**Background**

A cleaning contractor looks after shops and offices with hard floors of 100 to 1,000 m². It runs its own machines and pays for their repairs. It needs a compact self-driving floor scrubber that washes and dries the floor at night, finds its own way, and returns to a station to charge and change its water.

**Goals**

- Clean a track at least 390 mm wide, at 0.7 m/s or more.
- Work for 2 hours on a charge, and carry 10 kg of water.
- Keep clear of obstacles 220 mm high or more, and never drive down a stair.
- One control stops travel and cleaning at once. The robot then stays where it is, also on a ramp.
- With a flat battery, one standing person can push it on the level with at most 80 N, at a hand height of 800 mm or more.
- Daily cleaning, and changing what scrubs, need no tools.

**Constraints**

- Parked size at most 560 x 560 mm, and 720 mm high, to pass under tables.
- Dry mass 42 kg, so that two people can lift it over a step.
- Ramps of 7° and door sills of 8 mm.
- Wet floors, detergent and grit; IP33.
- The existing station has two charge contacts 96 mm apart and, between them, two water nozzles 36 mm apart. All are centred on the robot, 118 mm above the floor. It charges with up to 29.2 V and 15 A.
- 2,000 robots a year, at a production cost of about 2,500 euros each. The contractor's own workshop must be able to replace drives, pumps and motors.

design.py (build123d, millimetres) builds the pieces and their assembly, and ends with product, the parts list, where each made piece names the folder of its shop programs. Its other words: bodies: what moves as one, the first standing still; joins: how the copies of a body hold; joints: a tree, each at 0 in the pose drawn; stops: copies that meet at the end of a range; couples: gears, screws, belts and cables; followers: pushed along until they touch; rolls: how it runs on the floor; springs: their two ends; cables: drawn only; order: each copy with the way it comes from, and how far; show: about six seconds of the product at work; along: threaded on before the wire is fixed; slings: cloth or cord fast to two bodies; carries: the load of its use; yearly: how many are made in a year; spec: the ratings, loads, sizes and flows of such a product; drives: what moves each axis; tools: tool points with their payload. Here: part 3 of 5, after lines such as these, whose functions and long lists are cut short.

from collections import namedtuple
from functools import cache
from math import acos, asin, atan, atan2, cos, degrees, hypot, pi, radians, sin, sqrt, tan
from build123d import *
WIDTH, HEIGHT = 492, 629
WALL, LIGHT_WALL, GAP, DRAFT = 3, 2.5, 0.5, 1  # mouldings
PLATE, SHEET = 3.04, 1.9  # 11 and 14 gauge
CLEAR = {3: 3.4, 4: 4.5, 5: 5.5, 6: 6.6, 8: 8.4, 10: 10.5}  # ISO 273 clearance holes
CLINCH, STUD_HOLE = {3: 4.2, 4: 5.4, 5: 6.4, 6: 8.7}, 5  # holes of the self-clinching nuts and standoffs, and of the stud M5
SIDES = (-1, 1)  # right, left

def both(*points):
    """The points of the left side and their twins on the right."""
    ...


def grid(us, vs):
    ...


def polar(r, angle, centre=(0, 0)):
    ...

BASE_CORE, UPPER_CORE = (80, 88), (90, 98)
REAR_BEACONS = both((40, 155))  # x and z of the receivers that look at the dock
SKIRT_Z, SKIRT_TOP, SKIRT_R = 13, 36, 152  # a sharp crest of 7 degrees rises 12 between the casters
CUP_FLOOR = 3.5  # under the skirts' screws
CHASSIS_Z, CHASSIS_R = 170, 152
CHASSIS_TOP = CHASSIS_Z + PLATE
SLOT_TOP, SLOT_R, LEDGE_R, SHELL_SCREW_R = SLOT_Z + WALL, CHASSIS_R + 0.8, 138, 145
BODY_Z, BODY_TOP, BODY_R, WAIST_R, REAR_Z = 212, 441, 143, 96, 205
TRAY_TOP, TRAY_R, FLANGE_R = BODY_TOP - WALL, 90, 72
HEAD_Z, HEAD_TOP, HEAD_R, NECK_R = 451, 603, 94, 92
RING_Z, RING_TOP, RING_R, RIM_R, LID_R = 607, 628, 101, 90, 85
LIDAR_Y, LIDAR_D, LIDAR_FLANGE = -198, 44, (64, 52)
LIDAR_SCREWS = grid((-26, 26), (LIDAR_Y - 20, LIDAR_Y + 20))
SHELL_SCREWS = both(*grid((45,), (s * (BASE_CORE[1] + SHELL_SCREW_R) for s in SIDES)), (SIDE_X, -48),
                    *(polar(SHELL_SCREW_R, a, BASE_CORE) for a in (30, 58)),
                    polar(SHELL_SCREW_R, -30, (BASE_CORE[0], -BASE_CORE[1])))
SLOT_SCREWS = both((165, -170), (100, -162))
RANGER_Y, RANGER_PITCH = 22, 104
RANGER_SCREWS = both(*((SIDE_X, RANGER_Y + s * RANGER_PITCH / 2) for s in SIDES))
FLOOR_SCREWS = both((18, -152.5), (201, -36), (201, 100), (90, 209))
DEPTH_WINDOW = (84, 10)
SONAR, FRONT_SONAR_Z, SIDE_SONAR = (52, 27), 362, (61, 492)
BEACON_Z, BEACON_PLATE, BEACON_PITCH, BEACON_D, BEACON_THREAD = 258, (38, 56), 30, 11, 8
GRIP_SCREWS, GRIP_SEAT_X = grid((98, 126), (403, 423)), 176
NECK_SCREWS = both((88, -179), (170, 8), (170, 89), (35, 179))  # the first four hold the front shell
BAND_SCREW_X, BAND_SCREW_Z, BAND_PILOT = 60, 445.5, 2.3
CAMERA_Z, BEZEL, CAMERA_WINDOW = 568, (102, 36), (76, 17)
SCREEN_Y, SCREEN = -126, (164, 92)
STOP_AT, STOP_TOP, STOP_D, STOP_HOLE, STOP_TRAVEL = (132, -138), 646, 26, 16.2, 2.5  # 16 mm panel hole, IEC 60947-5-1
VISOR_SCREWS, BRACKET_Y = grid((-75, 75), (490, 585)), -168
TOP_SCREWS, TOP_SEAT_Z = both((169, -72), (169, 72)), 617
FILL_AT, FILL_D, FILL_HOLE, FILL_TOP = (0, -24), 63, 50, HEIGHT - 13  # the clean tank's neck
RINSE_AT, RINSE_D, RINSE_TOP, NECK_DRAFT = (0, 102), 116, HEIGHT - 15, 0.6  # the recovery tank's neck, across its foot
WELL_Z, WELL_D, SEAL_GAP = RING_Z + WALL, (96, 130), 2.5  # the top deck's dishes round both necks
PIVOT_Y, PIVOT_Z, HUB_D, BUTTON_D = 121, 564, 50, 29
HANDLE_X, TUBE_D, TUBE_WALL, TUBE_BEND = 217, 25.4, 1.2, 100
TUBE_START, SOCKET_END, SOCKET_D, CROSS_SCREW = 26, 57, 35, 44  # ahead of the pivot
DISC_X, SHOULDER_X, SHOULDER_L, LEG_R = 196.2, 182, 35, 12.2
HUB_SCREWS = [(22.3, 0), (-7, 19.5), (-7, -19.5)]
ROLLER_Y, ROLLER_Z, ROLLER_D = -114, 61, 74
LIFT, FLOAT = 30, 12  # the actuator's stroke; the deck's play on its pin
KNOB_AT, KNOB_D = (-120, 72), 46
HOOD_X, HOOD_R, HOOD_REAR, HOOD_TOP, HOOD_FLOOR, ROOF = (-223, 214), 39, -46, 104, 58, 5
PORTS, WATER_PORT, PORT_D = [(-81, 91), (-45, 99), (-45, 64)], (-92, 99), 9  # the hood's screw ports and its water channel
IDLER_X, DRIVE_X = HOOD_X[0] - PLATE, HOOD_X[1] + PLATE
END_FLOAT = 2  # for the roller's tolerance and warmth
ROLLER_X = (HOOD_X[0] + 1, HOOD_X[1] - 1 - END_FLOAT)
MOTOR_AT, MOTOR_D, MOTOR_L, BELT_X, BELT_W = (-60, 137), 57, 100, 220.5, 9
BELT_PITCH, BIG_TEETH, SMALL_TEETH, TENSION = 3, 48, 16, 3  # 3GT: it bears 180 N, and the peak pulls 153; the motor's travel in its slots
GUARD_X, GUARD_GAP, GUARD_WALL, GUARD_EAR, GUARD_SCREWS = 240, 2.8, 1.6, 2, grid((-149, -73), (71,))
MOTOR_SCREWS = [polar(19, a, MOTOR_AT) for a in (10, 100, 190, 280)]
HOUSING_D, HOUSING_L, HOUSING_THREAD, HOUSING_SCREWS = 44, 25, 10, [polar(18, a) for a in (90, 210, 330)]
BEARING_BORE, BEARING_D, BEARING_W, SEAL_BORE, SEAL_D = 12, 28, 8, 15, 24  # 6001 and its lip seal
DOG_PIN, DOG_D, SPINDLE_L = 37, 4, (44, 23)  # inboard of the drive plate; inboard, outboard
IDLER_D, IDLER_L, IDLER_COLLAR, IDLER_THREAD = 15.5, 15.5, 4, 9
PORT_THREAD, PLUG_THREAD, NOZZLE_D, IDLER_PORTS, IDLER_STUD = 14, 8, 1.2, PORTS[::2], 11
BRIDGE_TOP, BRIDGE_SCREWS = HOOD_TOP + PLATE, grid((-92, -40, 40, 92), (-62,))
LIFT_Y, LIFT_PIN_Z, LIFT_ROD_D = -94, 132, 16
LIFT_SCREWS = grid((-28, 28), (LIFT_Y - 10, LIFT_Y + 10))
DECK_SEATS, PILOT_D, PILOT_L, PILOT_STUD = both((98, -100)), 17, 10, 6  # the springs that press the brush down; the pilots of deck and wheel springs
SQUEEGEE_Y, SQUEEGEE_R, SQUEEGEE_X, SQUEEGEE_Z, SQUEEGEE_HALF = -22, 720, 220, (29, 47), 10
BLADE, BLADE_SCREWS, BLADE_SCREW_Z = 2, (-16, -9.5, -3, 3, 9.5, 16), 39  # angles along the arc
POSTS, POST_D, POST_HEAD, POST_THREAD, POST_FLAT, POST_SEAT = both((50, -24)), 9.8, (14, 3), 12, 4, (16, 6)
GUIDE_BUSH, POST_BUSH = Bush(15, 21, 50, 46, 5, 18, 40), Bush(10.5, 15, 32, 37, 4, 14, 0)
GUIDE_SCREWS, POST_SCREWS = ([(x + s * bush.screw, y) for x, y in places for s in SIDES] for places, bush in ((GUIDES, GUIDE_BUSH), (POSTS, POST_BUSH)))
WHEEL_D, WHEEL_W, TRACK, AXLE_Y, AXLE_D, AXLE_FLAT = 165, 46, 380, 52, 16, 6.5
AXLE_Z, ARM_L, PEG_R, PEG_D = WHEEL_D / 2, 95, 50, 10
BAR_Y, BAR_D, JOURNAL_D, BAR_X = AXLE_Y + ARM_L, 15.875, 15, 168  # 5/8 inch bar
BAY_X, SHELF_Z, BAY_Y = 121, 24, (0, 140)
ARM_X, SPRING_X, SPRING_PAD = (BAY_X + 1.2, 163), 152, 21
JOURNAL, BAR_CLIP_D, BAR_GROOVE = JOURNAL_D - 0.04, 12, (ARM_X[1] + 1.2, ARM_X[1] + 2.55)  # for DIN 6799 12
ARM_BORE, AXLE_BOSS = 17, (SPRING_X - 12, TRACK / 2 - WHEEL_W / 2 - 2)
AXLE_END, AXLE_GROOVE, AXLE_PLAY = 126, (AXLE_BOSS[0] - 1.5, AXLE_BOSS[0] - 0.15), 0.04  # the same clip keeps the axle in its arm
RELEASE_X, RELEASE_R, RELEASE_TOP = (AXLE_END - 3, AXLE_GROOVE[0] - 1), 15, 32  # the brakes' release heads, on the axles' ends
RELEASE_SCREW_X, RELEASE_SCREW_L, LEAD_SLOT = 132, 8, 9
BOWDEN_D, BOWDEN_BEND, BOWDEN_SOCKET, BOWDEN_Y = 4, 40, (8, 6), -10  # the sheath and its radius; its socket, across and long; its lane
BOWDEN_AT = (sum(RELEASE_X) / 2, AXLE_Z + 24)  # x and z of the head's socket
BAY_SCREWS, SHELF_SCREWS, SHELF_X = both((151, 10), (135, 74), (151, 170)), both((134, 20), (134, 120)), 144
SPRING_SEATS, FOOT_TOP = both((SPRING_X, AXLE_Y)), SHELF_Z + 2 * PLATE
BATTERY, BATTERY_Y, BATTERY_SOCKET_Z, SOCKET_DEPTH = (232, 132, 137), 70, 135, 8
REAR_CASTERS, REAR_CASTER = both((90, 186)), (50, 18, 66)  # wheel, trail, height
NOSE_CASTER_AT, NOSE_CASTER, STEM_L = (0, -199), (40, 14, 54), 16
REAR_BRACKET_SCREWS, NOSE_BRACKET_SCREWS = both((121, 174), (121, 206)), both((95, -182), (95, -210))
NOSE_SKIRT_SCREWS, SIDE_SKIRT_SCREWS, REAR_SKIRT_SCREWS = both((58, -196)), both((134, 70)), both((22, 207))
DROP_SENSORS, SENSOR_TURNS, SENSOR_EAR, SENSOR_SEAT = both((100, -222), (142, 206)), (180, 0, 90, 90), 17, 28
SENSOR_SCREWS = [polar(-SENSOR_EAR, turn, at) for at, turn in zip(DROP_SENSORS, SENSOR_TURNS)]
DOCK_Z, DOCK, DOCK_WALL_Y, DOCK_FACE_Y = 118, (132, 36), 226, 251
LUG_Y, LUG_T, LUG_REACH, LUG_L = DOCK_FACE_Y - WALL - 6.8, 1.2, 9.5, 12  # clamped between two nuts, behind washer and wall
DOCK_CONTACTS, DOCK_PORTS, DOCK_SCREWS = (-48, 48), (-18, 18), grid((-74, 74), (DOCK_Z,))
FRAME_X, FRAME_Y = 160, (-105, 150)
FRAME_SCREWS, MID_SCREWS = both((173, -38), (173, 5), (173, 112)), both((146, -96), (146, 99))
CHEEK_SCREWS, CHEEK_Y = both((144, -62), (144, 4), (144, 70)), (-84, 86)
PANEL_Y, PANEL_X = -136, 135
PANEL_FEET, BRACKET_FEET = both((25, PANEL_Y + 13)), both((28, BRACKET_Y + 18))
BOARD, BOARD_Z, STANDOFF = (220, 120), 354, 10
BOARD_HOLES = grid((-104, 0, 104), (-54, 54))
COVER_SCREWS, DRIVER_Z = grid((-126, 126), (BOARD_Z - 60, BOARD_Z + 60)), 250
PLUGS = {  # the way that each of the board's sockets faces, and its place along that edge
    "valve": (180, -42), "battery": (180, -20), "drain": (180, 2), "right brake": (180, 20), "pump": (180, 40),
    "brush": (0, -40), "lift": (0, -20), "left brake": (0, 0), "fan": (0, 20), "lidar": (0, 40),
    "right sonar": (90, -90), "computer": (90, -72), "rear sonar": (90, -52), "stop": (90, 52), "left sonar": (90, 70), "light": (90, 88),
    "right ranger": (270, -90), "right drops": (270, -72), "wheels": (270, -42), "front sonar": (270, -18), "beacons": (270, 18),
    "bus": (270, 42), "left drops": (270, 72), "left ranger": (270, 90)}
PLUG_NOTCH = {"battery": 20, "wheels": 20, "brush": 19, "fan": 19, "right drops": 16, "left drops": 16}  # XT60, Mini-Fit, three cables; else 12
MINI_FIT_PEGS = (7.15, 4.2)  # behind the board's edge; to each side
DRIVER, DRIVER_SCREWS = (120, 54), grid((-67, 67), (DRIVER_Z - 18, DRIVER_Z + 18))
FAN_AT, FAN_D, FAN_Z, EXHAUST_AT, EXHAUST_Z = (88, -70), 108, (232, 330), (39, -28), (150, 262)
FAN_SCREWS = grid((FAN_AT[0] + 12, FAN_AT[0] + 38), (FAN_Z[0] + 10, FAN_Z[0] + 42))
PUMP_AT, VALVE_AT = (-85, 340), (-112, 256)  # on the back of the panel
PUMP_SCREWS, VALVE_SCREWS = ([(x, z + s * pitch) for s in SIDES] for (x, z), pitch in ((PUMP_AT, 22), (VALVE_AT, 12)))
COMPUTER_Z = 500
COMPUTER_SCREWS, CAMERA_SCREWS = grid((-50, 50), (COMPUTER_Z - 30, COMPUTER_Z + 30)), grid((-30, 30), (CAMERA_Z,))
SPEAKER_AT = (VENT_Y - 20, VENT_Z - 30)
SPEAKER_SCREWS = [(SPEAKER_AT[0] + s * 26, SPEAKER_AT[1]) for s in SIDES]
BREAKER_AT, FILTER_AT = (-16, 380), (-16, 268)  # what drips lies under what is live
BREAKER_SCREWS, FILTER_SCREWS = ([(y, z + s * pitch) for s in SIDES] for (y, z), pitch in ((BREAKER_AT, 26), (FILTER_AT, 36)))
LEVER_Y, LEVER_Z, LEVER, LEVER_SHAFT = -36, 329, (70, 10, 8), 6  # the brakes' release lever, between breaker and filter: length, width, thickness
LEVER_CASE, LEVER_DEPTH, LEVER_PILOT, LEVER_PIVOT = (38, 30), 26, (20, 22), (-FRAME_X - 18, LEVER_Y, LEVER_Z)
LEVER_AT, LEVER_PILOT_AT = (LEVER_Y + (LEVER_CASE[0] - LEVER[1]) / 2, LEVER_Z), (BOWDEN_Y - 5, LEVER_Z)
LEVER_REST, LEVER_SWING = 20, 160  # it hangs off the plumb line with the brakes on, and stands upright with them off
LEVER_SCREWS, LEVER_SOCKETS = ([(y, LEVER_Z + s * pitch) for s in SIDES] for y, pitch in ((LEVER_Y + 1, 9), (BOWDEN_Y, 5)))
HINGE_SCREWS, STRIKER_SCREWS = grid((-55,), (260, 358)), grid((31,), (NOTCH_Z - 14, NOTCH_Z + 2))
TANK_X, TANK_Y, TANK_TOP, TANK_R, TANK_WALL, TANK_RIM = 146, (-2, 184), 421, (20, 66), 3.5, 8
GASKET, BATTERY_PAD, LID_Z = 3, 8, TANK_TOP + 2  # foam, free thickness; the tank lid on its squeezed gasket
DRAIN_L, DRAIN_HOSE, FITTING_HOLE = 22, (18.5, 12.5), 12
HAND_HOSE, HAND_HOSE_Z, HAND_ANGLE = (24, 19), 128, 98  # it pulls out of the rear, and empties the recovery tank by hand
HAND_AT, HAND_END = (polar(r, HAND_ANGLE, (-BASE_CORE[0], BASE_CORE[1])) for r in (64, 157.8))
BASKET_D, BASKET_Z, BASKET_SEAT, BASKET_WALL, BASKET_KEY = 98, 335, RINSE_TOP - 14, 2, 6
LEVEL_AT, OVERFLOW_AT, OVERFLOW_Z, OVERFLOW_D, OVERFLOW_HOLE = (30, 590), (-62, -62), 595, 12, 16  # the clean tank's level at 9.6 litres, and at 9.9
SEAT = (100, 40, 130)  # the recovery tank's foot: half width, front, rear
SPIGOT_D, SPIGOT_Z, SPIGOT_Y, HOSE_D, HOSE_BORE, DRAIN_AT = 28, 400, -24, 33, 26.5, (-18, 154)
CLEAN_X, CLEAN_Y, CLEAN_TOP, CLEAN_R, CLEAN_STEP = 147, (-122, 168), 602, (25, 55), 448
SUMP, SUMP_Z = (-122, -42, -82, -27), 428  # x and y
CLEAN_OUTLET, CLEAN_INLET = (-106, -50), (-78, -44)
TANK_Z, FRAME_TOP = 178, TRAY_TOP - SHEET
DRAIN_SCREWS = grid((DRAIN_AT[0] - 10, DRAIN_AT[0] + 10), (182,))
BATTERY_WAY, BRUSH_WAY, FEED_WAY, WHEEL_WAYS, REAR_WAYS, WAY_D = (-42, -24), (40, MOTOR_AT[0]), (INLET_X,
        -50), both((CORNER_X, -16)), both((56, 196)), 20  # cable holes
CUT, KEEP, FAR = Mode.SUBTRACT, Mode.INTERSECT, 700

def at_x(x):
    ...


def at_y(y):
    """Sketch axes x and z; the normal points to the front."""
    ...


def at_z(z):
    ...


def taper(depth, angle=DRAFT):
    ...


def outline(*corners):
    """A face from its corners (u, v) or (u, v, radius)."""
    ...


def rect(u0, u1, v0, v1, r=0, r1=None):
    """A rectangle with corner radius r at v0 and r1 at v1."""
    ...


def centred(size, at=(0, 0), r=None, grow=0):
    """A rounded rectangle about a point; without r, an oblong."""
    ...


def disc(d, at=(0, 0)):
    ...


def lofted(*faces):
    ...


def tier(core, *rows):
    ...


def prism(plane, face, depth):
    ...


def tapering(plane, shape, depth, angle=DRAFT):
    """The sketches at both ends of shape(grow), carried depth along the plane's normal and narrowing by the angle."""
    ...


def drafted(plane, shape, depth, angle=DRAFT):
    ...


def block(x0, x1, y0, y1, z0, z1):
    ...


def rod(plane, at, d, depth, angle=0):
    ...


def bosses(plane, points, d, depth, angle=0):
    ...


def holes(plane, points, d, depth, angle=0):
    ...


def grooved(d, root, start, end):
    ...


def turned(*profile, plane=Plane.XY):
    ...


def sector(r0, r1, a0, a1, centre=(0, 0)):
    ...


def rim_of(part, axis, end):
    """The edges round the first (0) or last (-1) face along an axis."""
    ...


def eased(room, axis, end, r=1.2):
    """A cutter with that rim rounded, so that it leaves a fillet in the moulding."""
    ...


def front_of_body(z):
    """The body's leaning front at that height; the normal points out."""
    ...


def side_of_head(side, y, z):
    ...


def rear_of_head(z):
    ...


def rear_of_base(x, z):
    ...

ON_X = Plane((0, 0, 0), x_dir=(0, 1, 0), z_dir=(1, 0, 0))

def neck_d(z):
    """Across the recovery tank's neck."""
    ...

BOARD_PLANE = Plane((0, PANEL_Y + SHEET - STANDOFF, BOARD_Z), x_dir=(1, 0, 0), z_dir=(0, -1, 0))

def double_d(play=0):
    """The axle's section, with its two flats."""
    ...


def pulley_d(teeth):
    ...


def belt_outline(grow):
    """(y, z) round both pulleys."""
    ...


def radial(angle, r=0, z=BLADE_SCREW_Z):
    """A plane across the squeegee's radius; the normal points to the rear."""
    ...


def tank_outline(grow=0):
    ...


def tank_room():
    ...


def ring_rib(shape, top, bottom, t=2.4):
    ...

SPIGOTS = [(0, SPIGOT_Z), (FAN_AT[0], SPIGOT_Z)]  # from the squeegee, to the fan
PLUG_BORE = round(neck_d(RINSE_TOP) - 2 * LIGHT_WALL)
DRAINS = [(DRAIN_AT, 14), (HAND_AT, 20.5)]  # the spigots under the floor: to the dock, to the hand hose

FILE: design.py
def make_recovery_tank():
    middle = sum(TANK_Y) / 2
    with BuildPart() as tank:
        loft(tapering(at_z(TANK_TOP), tank_outline, TANK_Z - TANK_TOP, 0.6))
        extrude(at_z(TANK_TOP) * tank_outline(TANK_RIM), -WALL)
        bosses(at_y(TANK_Y[0] + 2), SPIGOTS, SPIGOT_D + 0.3, TANK_Y[0] + 2 - SPIGOT_Y, 0.6)
        add(eased(tank_room(), Axis.Z, 0, 2), mode=CUT)
        ribs = [Pos(x, TANK_Y[0] + 2.5) * Rot(0, 0, 90) for x in (-110, -70, -30, 10, 50, 118)]
        ribs += [Pos(x, TANK_Y[1] - 2.5) * Rot(0, 0, -90) for x in (-66, -22, 22, 66)]
        ribs += [Pos(s * (TANK_X - 2.5), y) * Rot(0, 0, 90 + 90 * s) for s in SIDES for y in (middle - 35, middle + 15)]
        add([rib * lofted(at_z(TANK_Z + 2) * rect(0.6, 20, -1.9, 1.9), at_z(TANK_Z + 130) * rect(-0.4, 6, -0.7, 0.7)) for rib in ribs])
        ring_rib(lambda g: rect(18 - TANK_X - g, TANK_X - 18 + g, TANK_Y[0] + 14 - g, TANK_Y[1] - 14 + g, 12 + g, 54 + g), TANK_Z, CHASSIS_TOP)
        ring_rib(lambda g: rect(0.5 - SEAT[0] - g, SEAT[0] - 0.5 + g, SEAT[1] + 0.5 - g, SEAT[2] - 0.5 + g, 19.5 + g), TANK_Z, CHASSIS_Z + 0.5)
        for at, d in DRAINS:
            add(Pos(*at, TANK_Z) * turned((0, 0), (d, 0), (d - 0.7, 2.5 - DRAIN_L), (d - 2.4, -DRAIN_L), (0, -DRAIN_L)))
            holes(at_z(TANK_Z + TANK_WALL), [at], d - 4.4, -DRAIN_L - TANK_WALL, 1)
        holes(at_y(SPIGOT_Y), SPIGOTS, SPIGOT_D - 5, SPIGOT_Y - TANK_Y[0] - 5, 0.6)
    return tank.part


def make_tank_gasket():
    with BuildPart() as gasket:
        extrude(at_z(TANK_TOP) * tank_outline(TANK_RIM - 1), GASKET)
        extrude(at_z(TANK_TOP) * tank_outline(-TANK_WALL - 0.6), GASKET, mode=CUT)
    return gasket.part


def make_tank_lid():
    """Its neck rises to the top deck: a hand or a hose goes down it, and the debris basket hangs on its ledge."""
    top, ledge, bore = LID_Z + WALL, BASKET_SEAT - LIGHT_WALL, lambda z: neck_d(z) - 2 * WALL
    with BuildPart() as lid:
        extrude(at_z(LID_Z) * tank_outline(TANK_RIM), WALL)
        ring_rib(lambda g: tank_outline(g - TANK_WALL - 0.4), LID_Z, LID_Z - 10, 2)
        for x in (-110, -75, 120):
            loft(tapering(at_z(LID_Z), lambda g: centred((2.2, 130), (x, 72), grow=g), -18))
        bosses(at_z(top), [RINSE_AT], RINSE_D, RINSE_TOP - top, NECK_DRAFT)
        holes(at_z(LID_Z), [RINSE_AT], bore(LID_Z), ledge - LID_Z, NECK_DRAFT)
        holes(at_z(RINSE_TOP), [RINSE_AT], PLUG_BORE, BASKET_SEAT - RINSE_TOP, NECK_DRAFT)
        holes(at_z(ledge), [RINSE_AT], BASKET_D + 2, LIGHT_WALL)
        extrude(at_z(ledge) * centred((6, BASKET_KEY + 1), (RINSE_AT[0] + BASKET_D / 2, RINSE_AT[1]), 0), LIGHT_WALL, mode=CUT)
    return lid.part


def basket_form(inset=0):
    top = BASKET_SEAT + BASKET_WALL
    return eased(rod(at_z(top), RINSE_AT, BASKET_D - 2 * inset, BASKET_Z + inset - top, 0.7), Axis.Z, 0, 4 - inset)


def make_debris_basket():
    """The squeegee's stream enters by the round window and breaks on the back; 2 mm slots keep hair and grit from the drains."""
    x, y = RINSE_AT
    with BuildPart() as basket:
        add(basket_form())
        bosses(at_z(BASKET_SEAT), [RINSE_AT], BASKET_D + 7, BASKET_WALL)
        extrude(at_z(BASKET_SEAT) * centred((5, BASKET_KEY), (x + BASKET_D / 2, y), 0), -LIGHT_WALL)  # key
        add(basket_form(BASKET_WALL), mode=CUT)
        slots = [centred((2, 34), (x + u, BASKET_Z + 26), 0) for u in range(-27, 28, 6)]
        extrude([at_y(y + BASKET_D) * face for face in (*slots, centred((60, 150), (x, 505), 12))], 2 * BASKET_D, mode=CUT)
        holes(at_y(y), [(x, SPIGOT_Z)], 32, BASKET_D)
        extrude([at_z(BASKET_Z) * centred((2, 56), (x + u, y), 0) for u in range(-24, 25, 6)], BASKET_WALL, mode=CUT)
    return basket.part


def neck_room(inset):
    """The bay in the clean tank's back, where the recovery tank's neck stands."""
    half = RINSE_D / 2 + 3 + inset
    return prism(at_z(0), rect(-half, half, RINSE_AT[1] - half, FAR, half, 0), FAR)


def mouth_of(part, y):
    return part.edges().filter_by(Axis.Z).filter_by_position(Axis.Y, y - 1, y + 1).filter_by_position(Axis.X, -RINSE_D / 2 - 8, RINSE_D / 2 + 8)


def clean_form(inset=0):
    with BuildPart() as form:
        extrude(at_z(CLEAN_STEP + inset) * rect(inset - CLEAN_X, CLEAN_X - inset, CLEAN_Y[0] + inset, CLEAN_Y[1] - inset, CLEAN_R[0] - inset,
                                                CLEAN_R[1] - inset), CLEAN_TOP - CLEAN_STEP - 2 * inset)
        add(neck_room(inset), mode=CUT)
        fillet(mouth_of(form, CLEAN_Y[1] - inset), 12 - inset)
        fillet(rim_of(form, Axis.Z, 0) + rim_of(form, Axis.Z, -1), 9 - inset)
        extrude(at_z(TRAY_TOP + inset) * rect(inset - 131, 131 - inset, CLEAN_Y[0] + 14 + inset, RINSE_AT[1] - RINSE_D / 2 - 17 - inset, 14 - inset), 14)
        extrude([at_z(TRAY_TOP + inset) * centred((44, 100), at, 14, -inset) for at in both((104, 96))], 14)  # feet
        fillet(form.edges().group_by(Axis.Z)[0], 6 - inset)
        extrude(at_z(SUMP_Z + inset) * rect(SUMP[0] + 1 + inset, SUMP[1] - 1 - inset, SUMP[2] + 1 + inset, SUMP[3] - 1 - inset, 12 - inset), 16)
        fillet(rim_of(form, Axis.Z, 0), 6 - inset)
        bosses(at_z(CLEAN_TOP - 5), [FILL_AT], FILL_D - 2 * inset, FILL_TOP - inset - CLEAN_TOP + 5)
        fillet(rim_of(form, Axis.Z, -1), 5 - inset)
        if inset:  # the wall follows the inside corners
            fillet([e for face in form.faces().filter_by(Plane.XY) for wire in face.inner_wires() for e in wire.edges()], inset)
    return form.part


def make_clean_tank():
    with BuildPart() as tank:
        add(clean_form())
        add(clean_form(WALL), mode=CUT)
        holes(at_z(SUMP_Z), [CLEAN_OUTLET, CLEAN_INLET], FITTING_HOLE, WALL)
        holes(at_z(SUMP_Z), [OVERFLOW_AT], OVERFLOW_HOLE, WALL)
        holes(at_z(FILL_TOP), [FILL_AT], FILL_HOLE, -WALL)
    return tank.part


def make_control_board():
    with BuildPart() as board:
        extrude(centred(BOARD, r=0), 1.6)
        holes(Plane.XY, BOARD_HOLES, 3.2, 1.6)
        back, side = MINI_FIT_PEGS
        holes(Plane.XY, [(BOARD[0] / 2 - back, PLUGS[name][1] + s * side) for name in ("brush", "fan") for s in SIDES], 3, 1.6)
    return board.part


def socket_plane(name):
    """At the board's edge, on the panel's face; the normal is the way that the socket faces."""
    angle, place = PLUGS[name]
    u, v = (round(c) for c in polar(1, angle))
    return Plane((u * BOARD[0] / 2 + abs(v) * place, PANEL_Y, BOARD_Z + v * BOARD[1] / 2 + abs(u) * place), x_dir=(-v, 0, u), z_dir=(u, 0, v))


COVER_GAP, COVER_DEPTH, COVER_WALL = 4, 36, 2


def cover_form(grow=0):
    return drafted(at_y(PANEL_Y), lambda g: centred(BOARD, (0, BOARD_Z), 1, g + COVER_GAP + grow), COVER_DEPTH + grow)


def make_board_cover():
    with BuildPart() as cover:
        add(cover_form(COVER_WALL))
        fillet(rim_of(cover, Axis.Y, 0), 3)
        for x, z in COVER_SCREWS:
            extrude(at_y(PANEL_Y) * centred((24, 13), (x * (1 - 5 / abs(x)), z), 3), LIGHT_WALL)
        add(eased(cover_form(), Axis.Y, 0, 1), mode=CUT)
        notch = lambda half: outline((-half, -1), (half, -1), (half - 1, 27, 4), (1 - half, 27, 4))
        add([prism(socket_plane(name), notch(PLUG_NOTCH.get(name, 12) / 2), 12) for name in PLUGS], mode=CUT)
        holes(at_y(PANEL_Y), COVER_SCREWS, CLEAR[4], LIGHT_WALL)
    return cover.part


# ---------------------------------------------------------------- standard parts

BUTTON_HEADS, CAP_HEADS = {3: (5.7, 1.65), 4: (7.6, 2.2), 5: (9.5, 2.75), 6: (10.5, 3.3)}, {3: (5.5, 3), 6: (10, 6)}


def solid(*shapes, less=()):
    with BuildPart() as part:
        add(list(shapes))
        if less:
            add(list(less), mode=CUT)
    return part.part


def hexagon(across, z, height):
    return prism(at_z(z), outline(*(polar(across / sqrt(3), 60 * k) for k in range(6))), height)


def tube(outer, inner, z0, z1, plane=Plane.XY):
    return turned((inner, z0), (outer, z0), (outer, z1), (inner, z1), plane=plane)


@cache
def make_screw(name):
    kind, size = name.split()
    d, length = (float(v) for v in size.lstrip("M").split("x"))
    if kind == "ISO4026":
        return solid(rod(Plane.XY, (0, 0), d, -length), less=[hexagon(d / 2, 0, -2)])
    if kind == "TAPPING":
        return solid(turned((0, -length), (0.2 * d, -length), (d, 0.8 * d - length), (d, 0), (1.89 * d, 0),
                            (1.89 * d, 0.48 * d), (1.25 * d, 0.83 * d), (0, 0.83 * d)))
    head, high = (BUTTON_HEADS if kind == "ISO7380" else CAP_HEADS)[d]
    crown = [(head, 0.15 * high), (0.9 * head, 0.4 * high), (0.62 * d + 1, high)] if kind == "ISO7380" else [(head, high)]
    return solid(turned((0, -length), (d, -length), (d, 0), (head, 0), *crown, (0, high)), less=[hexagon(0.6 * d, high, -0.6 * high)])


@cache
def make_nut(d, across, high):
    return solid(hexagon(across, 0, high), less=[rod(Plane.XY, (0, 0), d, high)])


@cache
def make_clip(groove, outer, t):
    return solid(tube(outer, groove, 0, t), less=[block(-0.42 * groove, 0.42 * groove, 0, outer, 0, t)])


@cache
def make_ring(outer, inner, z0, z1):
    return solid(tube(outer, inner, z0, z1))


@cache
def make_pin(d, length):
    return solid(rod(Plane.XY, (0, 0), d, length))


@cache
def make_bush(bore, outer, length, flange):
    """A flanged polymer plain bearing, sold 0.06 over its seat; z = 0 is the flange's back."""
    return solid(turned((bore, -1), (flange, -1), (flange, 0), (outer + 0.06, 0), (outer + 0.06, length), (bore, length)))


@cache
def make_lock_nut(d):  # ISO 10511
    across, high, collar = {4: (7, 3.2, 5), 6: (10, 5.2, 7), 8: (13, 6.8, 9.2), 10: (16, 8.4, 11.4)}[d]
    return solid(make_nut(d, across, high), turned((d, high), (0.94 * across, high), (0.8 * across, collar), (d, collar)))


@cache
def make_clinch_nut(d):
    body, high = {3: (6.3, 1.5), 4: (7.9, 2), 5: (8.7, 2), 6: (11, 4)}[d]
    return solid(turned((d, -0.9), (CLINCH[d], -0.9), (CLINCH[d], 0), (body, 0), (body, high), (d, high)))


def make_thumb_nut():  # DIN 466 M4
    return solid(turned((4, 0), (8, 0), (8, 5.2), (16, 5.2), (16, 9.2), (4, 9.2)))


def make_cable_lug():
    """A ring terminal whose barrel is bent square."""
    return solid(tube(12, 6.4, 0, LUG_T), block(-2.7, 2.7, -LUG_REACH, -4.5, 0, LUG_T), rod(Plane.XY, (0, -LUG_REACH), 5.6, LUG_L))


def make_clevis_pin():
    """z = 0 is under its head."""
    grip = LIFT_ROD_D + 0.2
    return solid(turned((0, -2), (10, -2), (10, 0), (5.96, 0), *grooved(5.96, 5, grip, grip + 0.75), (5.96, 19.4), (4.8, 20), (0, 20)))


@cache
def make_hose_clip(hose_d):
    bore = hose_d - 0.4
    return solid(tube(bore + 1.6, bore, 0, 8), *(block(bore / 2, bore / 2 + 7, s * 2.2, s * 3, 0, 8) for s in SIDES))


def make_shoulder_screw():  # ISO 7379 10 x M8
    return solid(turned((0, -13), (8, -13), (8, 0), (9.98, 0), (9.98, SHOULDER_L), (16, SHOULDER_L), (16, SHOULDER_L + 7), (0, SHOULDER_L + 7)),
                 less=[hexagon(5, SHOULDER_L + 7, -4)])


# ---------------------------------------------------------------- bought units

def make_hub_stator():
    """The wheel's middle is at x = 0, the axle points to -x."""
    shoulder, end, groove = AXLE_BOSS[1] - TRACK / 2, AXLE_END - TRACK / 2, [x - TRACK / 2 for x in AXLE_GROOVE]
    return solid(turned((0, shoulder), (24, shoulder), (24, -12), (104, -12), (104, 3), (0, 3), plane=ON_X),
                 prism(at_x(end), double_d(AXLE_PLAY).face(), shoulder - end),
                 less=[tube(20, BAR_CLIP_D, *groove, plane=ON_X), turned((AXLE_D - 2, end), (20, end), (20, end + 3), plane=ON_X)])


def make_hub_brake():
    return solid(rod(at_x(3), (0, 0), 92, 14))


def make_hub_rotor():
    half = WHEEL_W / 2
    return solid(turned((24.2, 1 - half), (112, 1 - half), (118, 3 - half), (126, -half), (WHEEL_D, -half, 7), (WHEEL_D, half, 7), (126, half),
            (118, half - 3), (112, half - 1), (40, half - 1), (34, half), (0, half), (0, 17.5), (105, 17.5), (105, -12.5), (24.2, -12.5), plane=ON_X))


def make_left_release_head():
    """It sits on the axle's flats. Its ball ramp draws the brake's pull rod against the axle's end; the motor's leads leave by the slot."""
    (inner, outer), front = RELEASE_X, AXLE_Y - RELEASE_R
    with BuildPart() as head:
        extrude(at_x(inner) * rect(front, AXLE_Y + RELEASE_R, AXLE_Z - RELEASE_R, AXLE_Z + RELEASE_TOP, RELEASE_R, 3), outer - inner)
        bosses(at_y(front), [BOWDEN_AT], *BOWDEN_SOCKET)
        extrude(at_x(AXLE_END) * Pos(AXLE_Y, AXLE_Z) * double_d(-0.2), outer - AXLE_END, mode=CUT)
        extrude(at_x(AXLE_END) * centred((2 * RELEASE_R, LEAD_SLOT), (front, AXLE_Z), 0), outer - AXLE_END, mode=CUT)
        holes(at_z(AXLE_Z), [(RELEASE_SCREW_X, AXLE_Y)], 4, -RELEASE_R)
    return head.part


def make_right_release_head():
    with BuildPart() as head:
        add(make_left_release_head())
        mirror(about=Plane.YZ, mode=Mode.REPLACE)
    return head.part


LEVER_AXIS = Plane(LEVER_PIVOT, x_dir=(1, 0, 0), z_dir=(0, -1, 0))  # in the lever's middle


def make_lever_body():
    """Its pilot stands in the right frame; the two faces of its recess stop the lever."""
    plane, (length, width, t) = at_x(-FRAME_X), LEVER
    knee = (t / 2, -taper(t / 2, LEVER_REST / 2))
    recess = outline((t / 2, length), (-length, length), polar(length, -90 - LEVER_REST, knee), knee)
    with BuildPart() as body:
        extrude(plane * centred(LEVER_CASE, LEVER_AT, 3), -LEVER_DEPTH)
        extrude(plane * centred(LEVER_PILOT, LEVER_PILOT_AT, 3), 2 * SHEET)
        bosses(plane.offset(2 * SHEET), LEVER_SOCKETS, *BOWDEN_SOCKET)
        extrude([LEVER_AXIS.offset(-width / 2 - GAP) * face for face in (recess, disc(t + 2 * GAP))], width + GAP, mode=CUT)
        holes(LEVER_AXIS, [(0, 0)], LEVER_SHAFT + 0.06, -LEVER_CASE[0] / 2)
        holes(plane, LEVER_SCREWS, 4, -10)
    return body.part


def make_release_lever():
    """Its shaft is the z axis, and its arm points to -y. The crank on that shaft pulls both wires, and ends 10 degrees past centre."""
    length, width, t = LEVER
    with BuildPart() as lever:
        extrude(rect(-t / 2, t / 2, -length, t / 2, t / 2), width / 2, both=True)
        bosses(Plane.XY, [(0, 0)], LEVER_SHAFT, GAP - LEVER_CASE[0] / 2)
    return lever.part


def make_caster_stem(size):
    height = size[2]
    return solid(turned((0, height - 4), (32, height - 4), (34, height), (10, height), (10, height + STEM_L), (0, height + STEM_L)))


def make_caster_fork(size):
    d, trail, height = size
    leg = outline((-13, height - 6), (-6, d / 2 + 8), (trail - 4, d / 2 - 7, 4), (trail + 9, d / 2 - 4, 4), (13, height - 6))
    return solid(rod(at_z(height - 4.2), (0, 0), 36, -3), *(prism(at_x(s * 9.4), leg, s * 2) for s in SIDES),
                 rod(at_x(-11.4), (trail, d / 2), 6, 22.8))


def make_caster_wheel(size):
    return solid(turned((6.1, -9), (size[0], -9, 5), (size[0], 9, 5), (6.1, 9), plane=ON_X))


def make_battery():
    (w, l, h), z = BATTERY, SHELF_Z + PLATE
    with BuildPart() as pack:
        extrude(at_z(z) * centred((w, l), (0, BATTERY_Y), 0), h)
        fillet(pack.edges(), 4)
        extrude(at_y(BATTERY_Y - l / 2) * centred((22, 12), (BATTERY_WAY[0], BATTERY_SOCKET_Z), 3), -SOCKET_DEPTH, mode=CUT)  # keyed socket
        extrude([at_y(BATTERY_Y + l / 2) * centred((14, 12), (x, DOCK_Z - LUG_REACH), 2) for x in DOCK_CONTACTS], SOCKET_DEPTH, mode=CUT)  # charge port
    return pack.part


def make_grommet(size, t):
    """Lines a hole in sheet of thickness t, whose top is z = 0."""
    return solid(*(prism(at_z(z), centred(size, grow=grow), height) for z, grow, height in ((0, 2.5, 1.5), (0, 0, -t), (-t, 0.6, -1.5))),
                 less=[prism(at_z(2), centred(size, grow=-1.5), -t - 4)])


def make_neck_seal(d):
    """A grommet in a well's floor, whose lip is stretched over a tank's neck."""
    hole = d + 2 * SEAL_GAP
    return solid(turned((d + 1.6, WELL_Z - WALL - 1.5), (hole + 1.2, WELL_Z - WALL - 1.5), (hole + 1.2, WELL_Z - WALL), (hole, WELL_Z - WALL), (hole, WELL_Z),
                        (hole + 5, WELL_Z), (hole + 5, WELL_Z + 1), (d - 0.9, WELL_Z + 1), (d - 0.9, WELL_Z - 1)))


def make_lift_body():
    base = at_z(CHASSIS_TOP)
    return solid(prism(base, centred((68, 34), (0, LIFT_Y), 6), 4),
                 Pos(0, LIFT_Y) * turned((0, 160), (32, 160), (32, 250), (30, 252), (30, 300, 3), (0, 300)),
                 less=[rod(at_z(160), (0, LIFT_Y), LIFT_ROD_D + 0.2, 60), *(rod(base, p, CLEAR[4], 4) for p in LIFT_SCREWS)])


def make_lift_rod():
    low = LIFT_PIN_Z - 7
    return solid(rod(at_z(low), (0, LIFT_Y), LIFT_ROD_D, 220 - low), less=[block(-9, 9, LIFT_Y - 2, LIFT_Y + 2, low, LIFT_PIN_Z + 11 + FLOAT),
            rod(at_y(LIFT_Y + 10), (0, LIFT_PIN_Z), 6, 20)])


def make_roller():
    """Its axis is x; the driven end is toward +x."""
    idle, driven = ROLLER_X
    dog, bottom = (HOOD_X[1] - reach - END_FLOAT for reach in (SPINDLE_L[0], HOUSING_L))
    rows = [Rot(36 * k, 0, 0) * prism(at_x(idle), sector(25, ROLLER_D / 2, -11, 11), driven - idle) for k in range(10)]
    return solid(rod(at_x(idle), (0, 0), 53, driven - idle), *rows,
                 less=[turned((0, driven), (47, driven), (47, bottom - 2), (15.2, bottom - 2), (15.2, dog - 0.3),
                              (0, dog - 0.3), plane=ON_X), block(dog + 2, driven, -14.5, 14.5, -2.1, 2.1),
                       turned((0, idle), (28.04, idle), (28.04, HOOD_X[0] + 12), (24, HOOD_X[0] + 12),
                              (24, HOOD_X[0] + 18), (0, HOOD_X[0] + 18), plane=ON_X)])


PULLEY_HUB, MOTOR_FLAT = (BELT_X + BELT_W + 0.6, HOOD_X[1] + SPINDLE_L[1]), 3.5
PULLEY_SCREW_X = sum(PULLEY_HUB) / 2


def make_big_pulley():  # the teeth of pulleys and belt are left smooth
    d, (hub, end) = pulley_d(BIG_TEETH), PULLEY_HUB
    return solid(turned((12, BELT_X - 0.6), (d, BELT_X - 0.6), (d, hub), (26, hub), (26, end), (12, end), plane=ON_X),
                 less=[rod(at_y(0), (PULLEY_SCREW_X, 0), 4, -14)])


def make_small_pulley():
    d, start, end = pulley_d(SMALL_TEETH), BELT_X - 1.4, BELT_X + BELT_W + 1.4
    return solid(turned((8.05, start), (18, start), (18, start + 1), (d, start + 1), (d, end - 1), (18, end - 1), (18, end), (8.05, end),
                        plane=ON_X), block(start, end, -2.5, 2.5, MOTOR_FLAT + 0.03, 4.5))


def make_belt():
    return solid(prism(at_x(BELT_X), belt_outline(1.3), BELT_W), less=[prism(at_x(BELT_X), belt_outline(0.02), BELT_W)])


def make_brush_stator():
    face = at_x(HOOD_X[1])
    return solid(rod(face, MOTOR_AT, MOTOR_D, 22 - MOTOR_L), rod(face, MOTOR_AT, MOTOR_D - 6, -MOTOR_L), rod(face, MOTOR_AT, 25, 2),
                 less=[rod(face.offset(2), MOTOR_AT, 8.1, -16), rod(face.offset(-14), MOTOR_AT, 29, -46),
                       *(rod(face, p, 4, -8) for p in MOTOR_SCREWS)])


def make_brush_rotor():
    (y, z), end = MOTOR_AT, BELT_X + BELT_W + 1.4
    return solid(rod(at_x(end), MOTOR_AT, 8, -40), rod(at_x(HOOD_X[1] - 14.2), MOTOR_AT, 28, -45.6),
                 less=[block(BELT_X - 1.4, end, y - 4, y + 4, z + MOTOR_FLAT, z + 5)])


def barb(bore, *stem):
    """z = 0 is the shoulder; the tube goes on toward +z."""
    return solid(turned((bore, stem[0][1]), *stem, (stem[-1][0] + 4, 0), (stem[-1][0] + 4, 3), (6, 3), (6, 9), (7, 9), (5.4, 13), (bore, 13)))


def make_hood_barb():
    return barb(1.2, (3, -2.8), (3, 0))


def make_tank_barb():
    d = FITTING_HOLE + 1
    return barb(3.5, (d - 2, -WALL - 2.5), (d + 0.5, -WALL - 0.2), (d, -WALL - 0.2), (d, 0))


def make_standpipe():
    """z = 0 is the tank's underside; its rubber foot snaps into the hole, and takes the overflow tube."""
    d, seat = OVERFLOW_D, OVERFLOW_HOLE + 1
    return solid(turned((d - 3, -13), (d, -13), (d, -3), (seat + 4, -3), (seat + 4, 0), (seat, 0), (seat, WALL + 0.2), (seat + 0.5, WALL + 0.2),
                        (d, WALL + 4), (d, OVERFLOW_Z - SUMP_Z), (d - 3, OVERFLOW_Z - SUMP_Z)))


def make_lidar_base():
    base = at_z(CHASSIS_TOP)
    return solid(rod(base, (0, LIDAR_Y), 50, -24), prism(base, centred(LIDAR_FLANGE, (0, LIDAR_Y), 5), 4), rod(base, (0, LIDAR_Y), LIDAR_D + 3, 9),
                 less=[rod(base, p, CLEAR[3], 4) for p in LIDAR_SCREWS])


def make_lidar_head():
    return solid(Pos(0, LIDAR_Y) * turned((0, CHASSIS_TOP + 9.2), (LIDAR_D, CHASSIS_TOP + 9.2), (LIDAR_D, BODY_Z - 2, 2), (0, BODY_Z - 2)))


def make_ranger():
    """Its window faces +x."""
    return solid(prism(Plane.XY, centred((15, 86), r=2), 23), prism(Plane.XY, centred((12, RANGER_PITCH + 12), r=4), 3),
                 less=[prism(at_x(7.5), centred((70, 13), (0, 12), 2), -2), *(rod(Plane.XY, (0, s * RANGER_PITCH / 2), CLEAR[4], 3) for s in SIDES)])


def make_drop_sensor():
    ear = at_z(SENSOR_SEAT)
    return solid(prism(at_z(SKIRT_Z + LIGHT_WALL), centred((20, 12), r=1), 16), prism(ear, rect(-SENSOR_EAR - 4, 0, -4, 4, 3), 2),
                 less=[rod(ear, (-SENSOR_EAR, 0), 3.2, 2)])


def make_sonar():
    return solid(prism(Plane.XY, centred(SONAR), -WALL), prism(at_z(-WALL), centred(SONAR, grow=3), -2),
                 prism(at_z(-WALL), centred((46, 22), r=4), -12),
                 less=[Pos(s * 12, 0) * tube(19, 17.5, -0.5, 0) for s in SIDES])


def make_beacon_receiver():
    return solid(turned((0, -14), (BEACON_THREAD, -14), (BEACON_THREAD, 0), (BEACON_D, 0), (BEACON_D, 2, 1),
                        (6, 2), (6, 1), (4.5, 1), (4.5, 3, 1.9), (0, 3)))


def make_depth_camera():
    return solid(prism(at_z(-0.3), centred(DEPTH_WINDOW, grow=-1), 0.3 - WALL), prism(at_z(-WALL), centred((90, 12), r=3), -20),
                 less=[rod(at_z(-0.3), (x, 0), 5, -0.5) for x in (-22, 0, 22)])


def make_camera():
    return solid(prism(at_y(BRACKET_Y), centred((90, 25), (0, CAMERA_Z), 6), 16),
                 prism(at_y(BRACKET_Y - 16), centred(CAMERA_WINDOW, (0, CAMERA_Z + 1), grow=-0.2), 8),
                 less=[rod(at_y(BRACKET_Y), p, 3, 7) for p in CAMERA_SCREWS])


def eared(plane, size, at, depth, screws, d, less=()):
    """A case with a 2 mm flange that reaches its screws."""
    us, vs = [p[0] for p in screws], [p[1] for p in screws]
    flange = rect(min(us) - 6, max(us) + 6, min(vs) - 6, max(vs) + 6, 3)
    way = 1 if depth > 0 else -1
    return solid(prism(plane, centred(size, at, 3), depth), prism(plane, flange, 2 * way),
                 less=[*(rod(plane, p, CLEAR[d], 2 * way) for p in screws), *less])


def make_computer():
    plane = at_y(BRACKET_Y + SHEET)
    return eared(plane, (88, 76), (0, COMPUTER_Z), -34, COMPUTER_SCREWS, 3,
                 [prism(plane.offset(-34), centred((4, 80), (x, COMPUTER_Z), 0), 8) for x in range(-36, 37, 8)])


def make_wheel_driver():
    return eared(at_y(PANEL_Y), DRIVER, (0, DRIVER_Z), 30, DRIVER_SCREWS, 4)


def make_speaker():
    return eared(Plane.XY, (40, 36), (0, 0), 14, [(y - SPEAKER_AT[0], 0) for y, _ in SPEAKER_SCREWS], 3, [rod(at_z(14), (0, 0), 32, -4, 50)])


def make_breaker():
    plane = at_x(-FRAME_X)
    return solid(eared(plane, (22, 38), BREAKER_AT, -6, BREAKER_SCREWS, 4), prism(plane, centred((20, 36), BREAKER_AT, 1), 34),
                 prism(plane.offset(-6), centred((10, 16), BREAKER_AT, 2), -10))


def make_filter():
    plane, (y, z) = at_x(-FRAME_X), FILTER_AT
    tap = rod(plane, (y, z + 17), 12, -28), prism(plane.offset(-28), centred((6, 26), (y, z + 17)), -9)
    return solid(eared(plane, (24, 56), FILTER_AT, -6, FILTER_SCREWS, 4), rod(at_z(z - 27), (-FRAME_X - 12.5, y), 23, 54),
                 *(rod(plane, (y, z + s * 17), 7, 12) for s in SIDES), *tap)


def on_panel(*shapes, screws, less=()):
    return solid(*shapes, less=[*(rod(at_y(PANEL_Y + SHEET), p, 4, -9) for p in screws), *less])


def make_fan():
    (x, y), (low, top) = FAN_AT, FAN_Z
    body = turned((0, low), (64, low), (70, low + 44), (FAN_D, low + 48), (FAN_D, top - 12, 6), (36, top - 4), (36, top), (SPIGOT_D, top),
                  (SPIGOT_D, top + 18), (23, top + 18), (23, top - 20), (0, top - 20))
    foot = prism(at_y(PANEL_Y + SHEET), rect(x + 4, x + 46, low + 2, low + 52, 4), -12)
    silencer = Pos(*EXHAUST_AT, EXHAUST_Z[1]) * turned((23, -20), (SPIGOT_D, -20), (SPIGOT_D, 0), (38, 0), (38, 46), (0, 46), (0, 15), (23, 15))
    return on_panel(Pos(x, y) * body, foot, block(x + 6, x + 26, PANEL_Y + 12, y - 20, low + 6, low + 50), silencer, screws=FAN_SCREWS)


def make_pump():
    x, z = PUMP_AT
    return on_panel(prism(at_y(PANEL_Y + SHEET), centred((30, 60), PUMP_AT, 4), -12), rod(at_z(z - 26), (x, PANEL_Y + 24), 30, 70),
                    prism(at_z(z - 26), centred((40, 36), (x, PANEL_Y + 24), 4), 24), screws=PUMP_SCREWS)


def make_water_valve():
    x, z = VALVE_AT
    return on_panel(prism(at_y(PANEL_Y + SHEET), centred((24, 38), VALVE_AT, 3), -24), rod(at_y(PANEL_Y + 24), VALVE_AT, 20, -16),
                    rod(at_z(z - 12), (x, PANEL_Y + 44), 14, 24), screws=VALVE_SCREWS)


def make_drain_valve():
    (x, y), floor = DRAIN_AT, REAR_CASTER[2] + PLATE
    return solid(prism(at_z(floor), rect(x - 17, x + 17, 166, 198, 4), 40), prism(at_z(DOCK_Z - 14), rect(x - 14, x + 14, y - 12, 198, 6), 28),
                 rod(at_z(DOCK_Z), (x, y), 13.5, 24), rod(at_y(198), (x, DOCK_Z), 10, -6),
                 less=[rod(at_z(floor), p, 4, 9) for p in DRAIN_SCREWS])


def make_dock_port():
    return solid(turned((8, -1), (16, 2), (18, 2), (18, 0), (14, 0), (14, -14), (10, -14), (10, -26), (7, -26), (7, -6), (8, -6)))


def hose(points, radius, size=(HOSE_D, HOSE_BORE)):
    with BuildPart() as part:
        with BuildLine() as path:
            FilletPolyline(*points, radius=radius)
        with BuildSketch(Plane(points[0], z_dir=(0, 0, 1))):
            Circle(size[0] / 2)
            Circle(size[1] / 2, mode=CUT)
        sweep(path=path.wire())
    return part.part


CUFF_Z = (SQUEEGEE_Z[1] + 4, SQUEEGEE_Z[1] + 24)  # the suction hose's lower cuff, which goes with the squeegee


def make_suction_hose():
    return hose([(0, SQUEEGEE_Y, CUFF_Z[1]), (0, SQUEEGEE_Y, 150), (0, -60, 280), (0, -60, SPIGOT_Z), (0, TANK_Y[0] - 5, SPIGOT_Z)], 34)


def make_fan_hose():
    return hose([(*FAN_AT, FAN_Z[1]), (*FAN_AT, SPIGOT_Z), (FAN_AT[0], TANK_Y[0] - 5, SPIGOT_Z)], 36)

def make_hand_hose():
    return hose([(*HAND_AT, CHASSIS_Z - 3), (*HAND_AT, HAND_HOSE_Z), (*HAND_END, HAND_HOSE_Z)], HAND_HOSE[0], HAND_HOSE)


def make_float_valve():
    """Its ball reaches the seat at 9.6 litres; the air goes over the seat and down a duct to the spigot."""
    (x, z), y = SPIGOTS[1], 54
    cage = Pos(x, y, z) * turned((0, 20), (44, 20), (44, -48), (0, -48), (0, -46), (40, -46), (40, 1), (22, 1), (22, 3), (40, 3), (40, 18), (0, 18))
    bars = [Pos(x, y, z - 23) * (Rot(0, 0, a) * Box(50, 10, 36) - Cylinder(18, 40)) for a in (0, 60, 120)]
    duct = lambda g, end: prism(at_x(x - 9 - g), outline((14 - g, z - 10 - g), (28 + g, z - 10 - g), (28 + g, z + 3 - g),
                                                         (end, z + 3 - g), (end, z + 18 + g), (14 - g, z + 18 + g)), 18 + 2 * g)
    return solid(cage, duct(2, y - 18.5), rod(at_y(13), (x, z), 19.5, 21), Pos(x, y, z - 30.2) * Sphere(16),
                 less=[duct(0, y - 15), rod(at_y(15), (x, z), 16.5, 25), *bars])


def plug(bore, depth, flange, grip):
    """z = 0 is the mouth that it shuts; a bar on its flange is gripped."""
    d = bore + 0.8
    return solid(turned((0, 2), (flange, 2), (flange, 0), (d, 0), (d, 2 - depth), (d - 3, -depth), (d - 7, -depth), (d - 7, -1), (0, -1)),
                 prism(at_z(2), centred((0.6 * flange, 5)), grip))


def make_rinse_plug():
    return plug(PLUG_BORE, 9, PLUG_BORE + 6, 9)


def make_hose_plug():
    return plug(HAND_HOSE[1], 14, HAND_HOSE[0] + 8, 5)


def make_level_sensor():
    return solid(prism(at_x(FRAME_X - PLATE), centred((30, 10), LEVEL_AT, 3), -8.5))


def make_tank_clip():
    """Its back lies at x = 0, on the rim's edge."""
    low, high = TANK_TOP - WALL, LID_Z + WALL
    return solid(prism(at_y(10), outline((-6, low), (0, low), (0, high), (-9, high), (-9, high + 0.8), (0.8, high + 0.8, 1),
                                         (0.8, low - 0.8, 1), (-6, low - 0.8)), 20))


def make_fill_cap():
    return plug(FILL_HOLE, 8, FILL_D - 3, 7)


def make_screen():
    return solid(prism(at_z(HEIGHT), centred(SCREEN, (0, SCREEN_Y), 3), -WALL),
                 prism(at_z(HEIGHT - WALL), centred(SCREEN, (0, SCREEN_Y), 8, -6.5), -11))


def make_light_strip():
    band = lambda grow: tier(UPPER_CORE, (RIM_R + 0.4 + grow, RING_Z + 3), (RIM_R + 0.26 + grow, RING_Z + 11))
    return solid(band(1.6), less=[band(0)])


def make_stop_body():
    floor = HEIGHT - WALL
    return solid(turned((0, floor - 34), (15, floor - 34), (15, floor - 12), (16, floor - 12), (16, floor), (STOP_D, floor), (STOP_D, HEIGHT),
                        (21.4, HEIGHT), (21.4, HEIGHT - STOP_TRAVEL), (8.1, HEIGHT - STOP_TRAVEL), (8.1, floor - 14), (0, floor - 14)))


def make_stop_head():
    return solid(turned((0, HEIGHT - 13), (8, HEIGHT - 13), (8, HEIGHT), (21, HEIGHT), (21, HEIGHT + 5), (STOP_D - 1, HEIGHT + 9),
                        (STOP_D, STOP_TOP, 1.5), (0, STOP_TOP)))


# ---------------------------------------------------------------- places of the repeated parts

def on(plane, points):
    return [Location(plane) * Pos(*p) for p in points]


def flipped(plane, points):
    return [place * Rot(180, 0, 0) for place in on(plane, points)]


def outward(x, points):
    """On both sides, the right one first, with z pointing away from the middle."""
    return flipped(at_x(-x), points) + on(at_x(x), points)


def inward(x, points):
    return on(at_x(-x), points) + flipped(at_x(x), points)


TURNED_OVER = [Rot(0, 180, 0), Rot(0, 0, 0)]  # right, left
ARMS = [Pos(0, BAR_Y, AXLE_Z) * turn for turn in TURNED_OVER]
WHEELS = [arm * Pos(TRACK / 2, -ARM_L, 0) for arm in ARMS]
HUBS = [Pos(0, PIVOT_Y, PIVOT_Z) * turn for turn in TURNED_OVER]
ROLLER = Pos(0, ROLLER_Y, ROLLER_Z)
DRIVE_END, IDLE_END = (ROLLER * Location(at_x(x)) for x in HOOD_X[::-1])
BEARINGS = [DRIVE_END * Pos(0, 0, -BEARING_W), DRIVE_END * Pos(0, 0, -2 * BEARING_W), IDLE_END * Pos(0, 0, IDLER_COLLAR)]
CASTERS = [(at, REAR_CASTER) for at in REAR_CASTERS] + [(NOSE_CASTER_AT, NOSE_CASTER)]
KNOB = Location(at_x(-WIDTH / 2)) * Pos(*KNOB_AT)
BEACON = Location(front_of_body(BEACON_Z))
RECEIVERS = [(BEACON * Pos(0, s * BEACON_PITCH / 2), LIGHT_WALL) for s in SIDES] + [(Location(rear_of_base(*at)), WALL) for at in REAR_BEACONS]  # and their walls
SONARS = [front_of_body(FRONT_SONAR_Z), *(side_of_head(s, *SIDE_SONAR) for s in SIDES), rear_of_head(SIDE_SONAR[1])]
CONTACTS, WATER_PORTS = grid(DOCK_CONTACTS, (DOCK_Z,)), grid(DOCK_PORTS, (DOCK_Z,))
HAND_MOUTH = Plane((*HAND_END, HAND_HOSE_Z), x_dir=(0, 0, 1), z_dir=(*polar(1, HAND_ANGLE), 0))
PILOTS = flipped(at_z(CHASSIS_Z), SPRING_SEATS + DECK_SEATS) + on(at_z(AXLE_Z + SPRING_PAD), SPRING_SEATS) + on(at_z(BRIDGE_TOP), DECK_SEATS)
HUB_BOLTS = [(PIVOT_Y + y, PIVOT_Z + z) for y, z in HUB_SCREWS]
PANEL_FRONT, PANEL_BACK, FRAME_INNER = at_y(PANEL_Y), at_y(PANEL_Y + SHEET), FRAME_X - SHEET
LIFT_PIN = Location(at_y(LIFT_Y - LIFT_ROD_D / 2)) * Pos(0, LIFT_PIN_Z) * Rot(0, 180, 0)

SCREWS = {  # what each set holds: its size, and the places of its heads; machine screws are stainless, with a locking patch
    "wheel brackets": ("ISO7380 M6x10", flipped(at_z(CHASSIS_Z - PLATE), BAY_SCREWS)),
    "axles": ("ISO4762 M6x25", on(at_z(AXLE_Z + AXLE_FLAT - AXLE_PLAY / 2 + 25), SPRING_SEATS)),  # they take up the play; the flats carry the torque
    "spring pilots": ("ISO7380 M6x16", flipped(at_z(CHASSIS_Z - PILOT_L), SPRING_SEATS + DECK_SEATS)),
    "shelf": ("ISO7380 M5x8", flipped(at_z(SHELF_Z), SHELF_SCREWS)),
    "rear bracket": ("ISO7380 M5x8", on(at_z(CHASSIS_TOP), REAR_BRACKET_SCREWS)),
    "nose bracket": ("ISO7380 M5x8", flipped(at_z(CHASSIS_Z - PLATE), NOSE_BRACKET_SCREWS)),
    "frames": ("ISO7380 M5x10", on(at_z(CHASSIS_TOP + 2 * SHEET), FRAME_SCREWS)),
    "panel": ("ISO7380 M5x8", on(at_z(CHASSIS_TOP + SHEET), PANEL_FEET)),
    "mid tray": ("ISO7380 M5x8", on(at_z(TRAY_TOP), MID_SCREWS)),
    "camera bracket": ("ISO7380 M5x8", on(at_z(TRAY_TOP + SHEET), BRACKET_FEET)),
    "cheeks": ("ISO7380 M5x10", on(at_z(TRAY_TOP + PLATE), CHEEK_SCREWS)),
    "idler axle": ("ISO7380 M5x10", flipped(at_x(IDLER_X), [(ROLLER_Y, ROLLER_Z)])),
    "idler studs": ("ISO4026 M4x20", flipped(at_x(HOOD_X[0] - IDLER_STUD), IDLER_PORTS)),
    "drive plate": ("ISO7380 M4x12", on(at_x(DRIVE_X), PORTS)),
    "squeegee": ("ISO7380 M5x12", flipped(at_z(SQUEEGEE_Z[1] - WALL), POSTS)),
    "hub bases": ("ISO7380 M5x30", inward(FRAME_X - PLATE, HUB_BOLTS)),
    # The plugs of the water channel are set in sealant
    "water channel": ("ISO4026 M5x5", flipped(at_x(HOOD_X[0] + 1), [WATER_PORT]) + on(at_x(HOOD_X[1] - 1), [WATER_PORT])),
    "handle": ("ISO4026 M4x8", outward(HANDLE_X + SOCKET_D / 2 - 0.3, [(PIVOT_Y - CROSS_SCREW, PIVOT_Z)])),
    "nose skirt": ("ISO7380 M4x10", flipped(at_z(NOSE_CASTER[2] - CUP_FLOOR), NOSE_SKIRT_SCREWS)),
    "rear skirt": ("ISO7380 M4x10", flipped(at_z(SHELF_Z - CUP_FLOOR), SIDE_SKIRT_SCREWS) + flipped(at_z(REAR_CASTER[2] - CUP_FLOOR),
            REAR_SKIRT_SCREWS)),
    "door": ("ISO7380 M4x6", on(at_x(-FRAME_INNER), HINGE_SCREWS)),
    "striker": ("ISO7380 M4x6", on(at_x(-FRAME_INNER), STRIKER_SCREWS)),
    "breaker and filter": ("ISO7380 M4x6", flipped(at_x(-FRAME_X - 2), BREAKER_SCREWS + FILTER_SCREWS)),
    "wheel driver": ("ISO7380 M4x6", on(PANEL_FRONT.offset(2), DRIVER_SCREWS)),
    "board cover": ("ISO7380 M4x8", on(PANEL_FRONT.offset(LIGHT_WALL), COVER_SCREWS)),
    "dock": ("ISO7380 M4x8", flipped(at_y(DOCK_WALL_Y + WALL), DOCK_SCREWS)),
    "drain valve": ("ISO7380 M4x8", flipped(at_z(REAR_CASTER[2]), DRAIN_SCREWS)),
    "guides": ("ISO7380 M4x10", on(at_z(CHASSIS_TOP + GUIDE_BUSH.flange), GUIDE_SCREWS)),
    "post bushes": ("ISO7380 M4x8", on(at_z(BRIDGE_TOP + POST_BUSH.flange), POST_SCREWS)),
    "lift": ("ISO7380 M4x10", on(at_z(CHASSIS_TOP + 4), LIFT_SCREWS)),
    "fan, pump and valve": ("ISO7380 M4x8", on(PANEL_FRONT, FAN_SCREWS + PUMP_SCREWS + VALVE_SCREWS)),
    "top deck": ("ISO7380 M4x8", on(at_z(TOP_SEAT_Z + WALL), TOP_SCREWS)),
    "brush motor": ("ISO7380 M4x8", on(at_x(DRIVE_X), MOTOR_SCREWS)),
    "bridge": ("ISO7380 M4x8", on(at_z(BRIDGE_TOP), BRIDGE_SCREWS)),
    "housing": ("ISO7380 M4x10", [DRIVE_END * Pos(u, v, PLATE) for u, v in HOUSING_SCREWS]),
    "slot deck": ("ISO7380 M4x12", on(at_z(SLOT_TOP), SHELL_SCREWS + SLOT_SCREWS)),
    "rangers": ("ISO7380 M4x16", on(at_z(SLOT_TOP + 3), RANGER_SCREWS)),
    "neck": ("ISO7380 M4x20", on(at_z(HEAD_Z + WALL), NECK_SCREWS)),
    "blades": ("ISO7380 M4x35", [Location(radial(a, SQUEEGEE_HALF + BLADE + SHEET)) for a in BLADE_SCREWS]),
    "pulley": ("ISO4026 M4x8", [ROLLER * Pos(PULLEY_SCREW_X, 13, 0) * Rot(-90, 0, 0)]),
    "belt guard": ("ISO7380 M3x5", on(at_x(DRIVE_X + GUARD_EAR), GUARD_SCREWS)),
    "band": ("TAPPING 2.9x9.5", on(at_y(-UPPER_CORE[1] - NECK_R - 0.15), both((BAND_SCREW_X, BAND_SCREW_Z)))),
    "board": ("ISO7380 M3x6", on(BOARD_PLANE.offset(1.6), BOARD_HOLES)),
    "camera": ("ISO7380 M3x6", flipped(at_y(BRACKET_Y + SHEET), CAMERA_SCREWS)),
    "computer": ("ISO7380 M3x6", flipped(at_y(BRACKET_Y + SHEET + 2), COMPUTER_SCREWS)),
    "speakers": ("ISO7380 M3x6", outward(FRAME_X + 2, SPEAKER_SCREWS)),
    "lidar": ("ISO7380 M3x8", on(at_z(CHASSIS_TOP + 4), LIDAR_SCREWS)),
    "grips": ("ISO4762 M3x20", outward(GRIP_SEAT_X, GRIP_SCREWS)),
    "drop sensors": ("TAPPING 2.9x9.5", on(at_z(SENSOR_SEAT + 2), SENSOR_SCREWS)),
    "body floor": ("TAPPING 3.5x13", on(at_z(BODY_Z + LIGHT_WALL), FLOOR_SCREWS)),
    "visor": ("TAPPING 3.5x13", flipped(at_y(BRACKET_Y + SHEET), VISOR_SCREWS)),
    "release heads": (f"ISO4026 M4x{RELEASE_SCREW_L}", flipped(at_z(AXLE_Z - AXLE_FLAT + AXLE_PLAY / 2 - RELEASE_SCREW_L), both((RELEASE_SCREW_X, AXLE_Y)))),
    "release lever": ("ISO7380 M4x10", on(at_x(-FRAME_INNER), LEVER_SCREWS)),
}
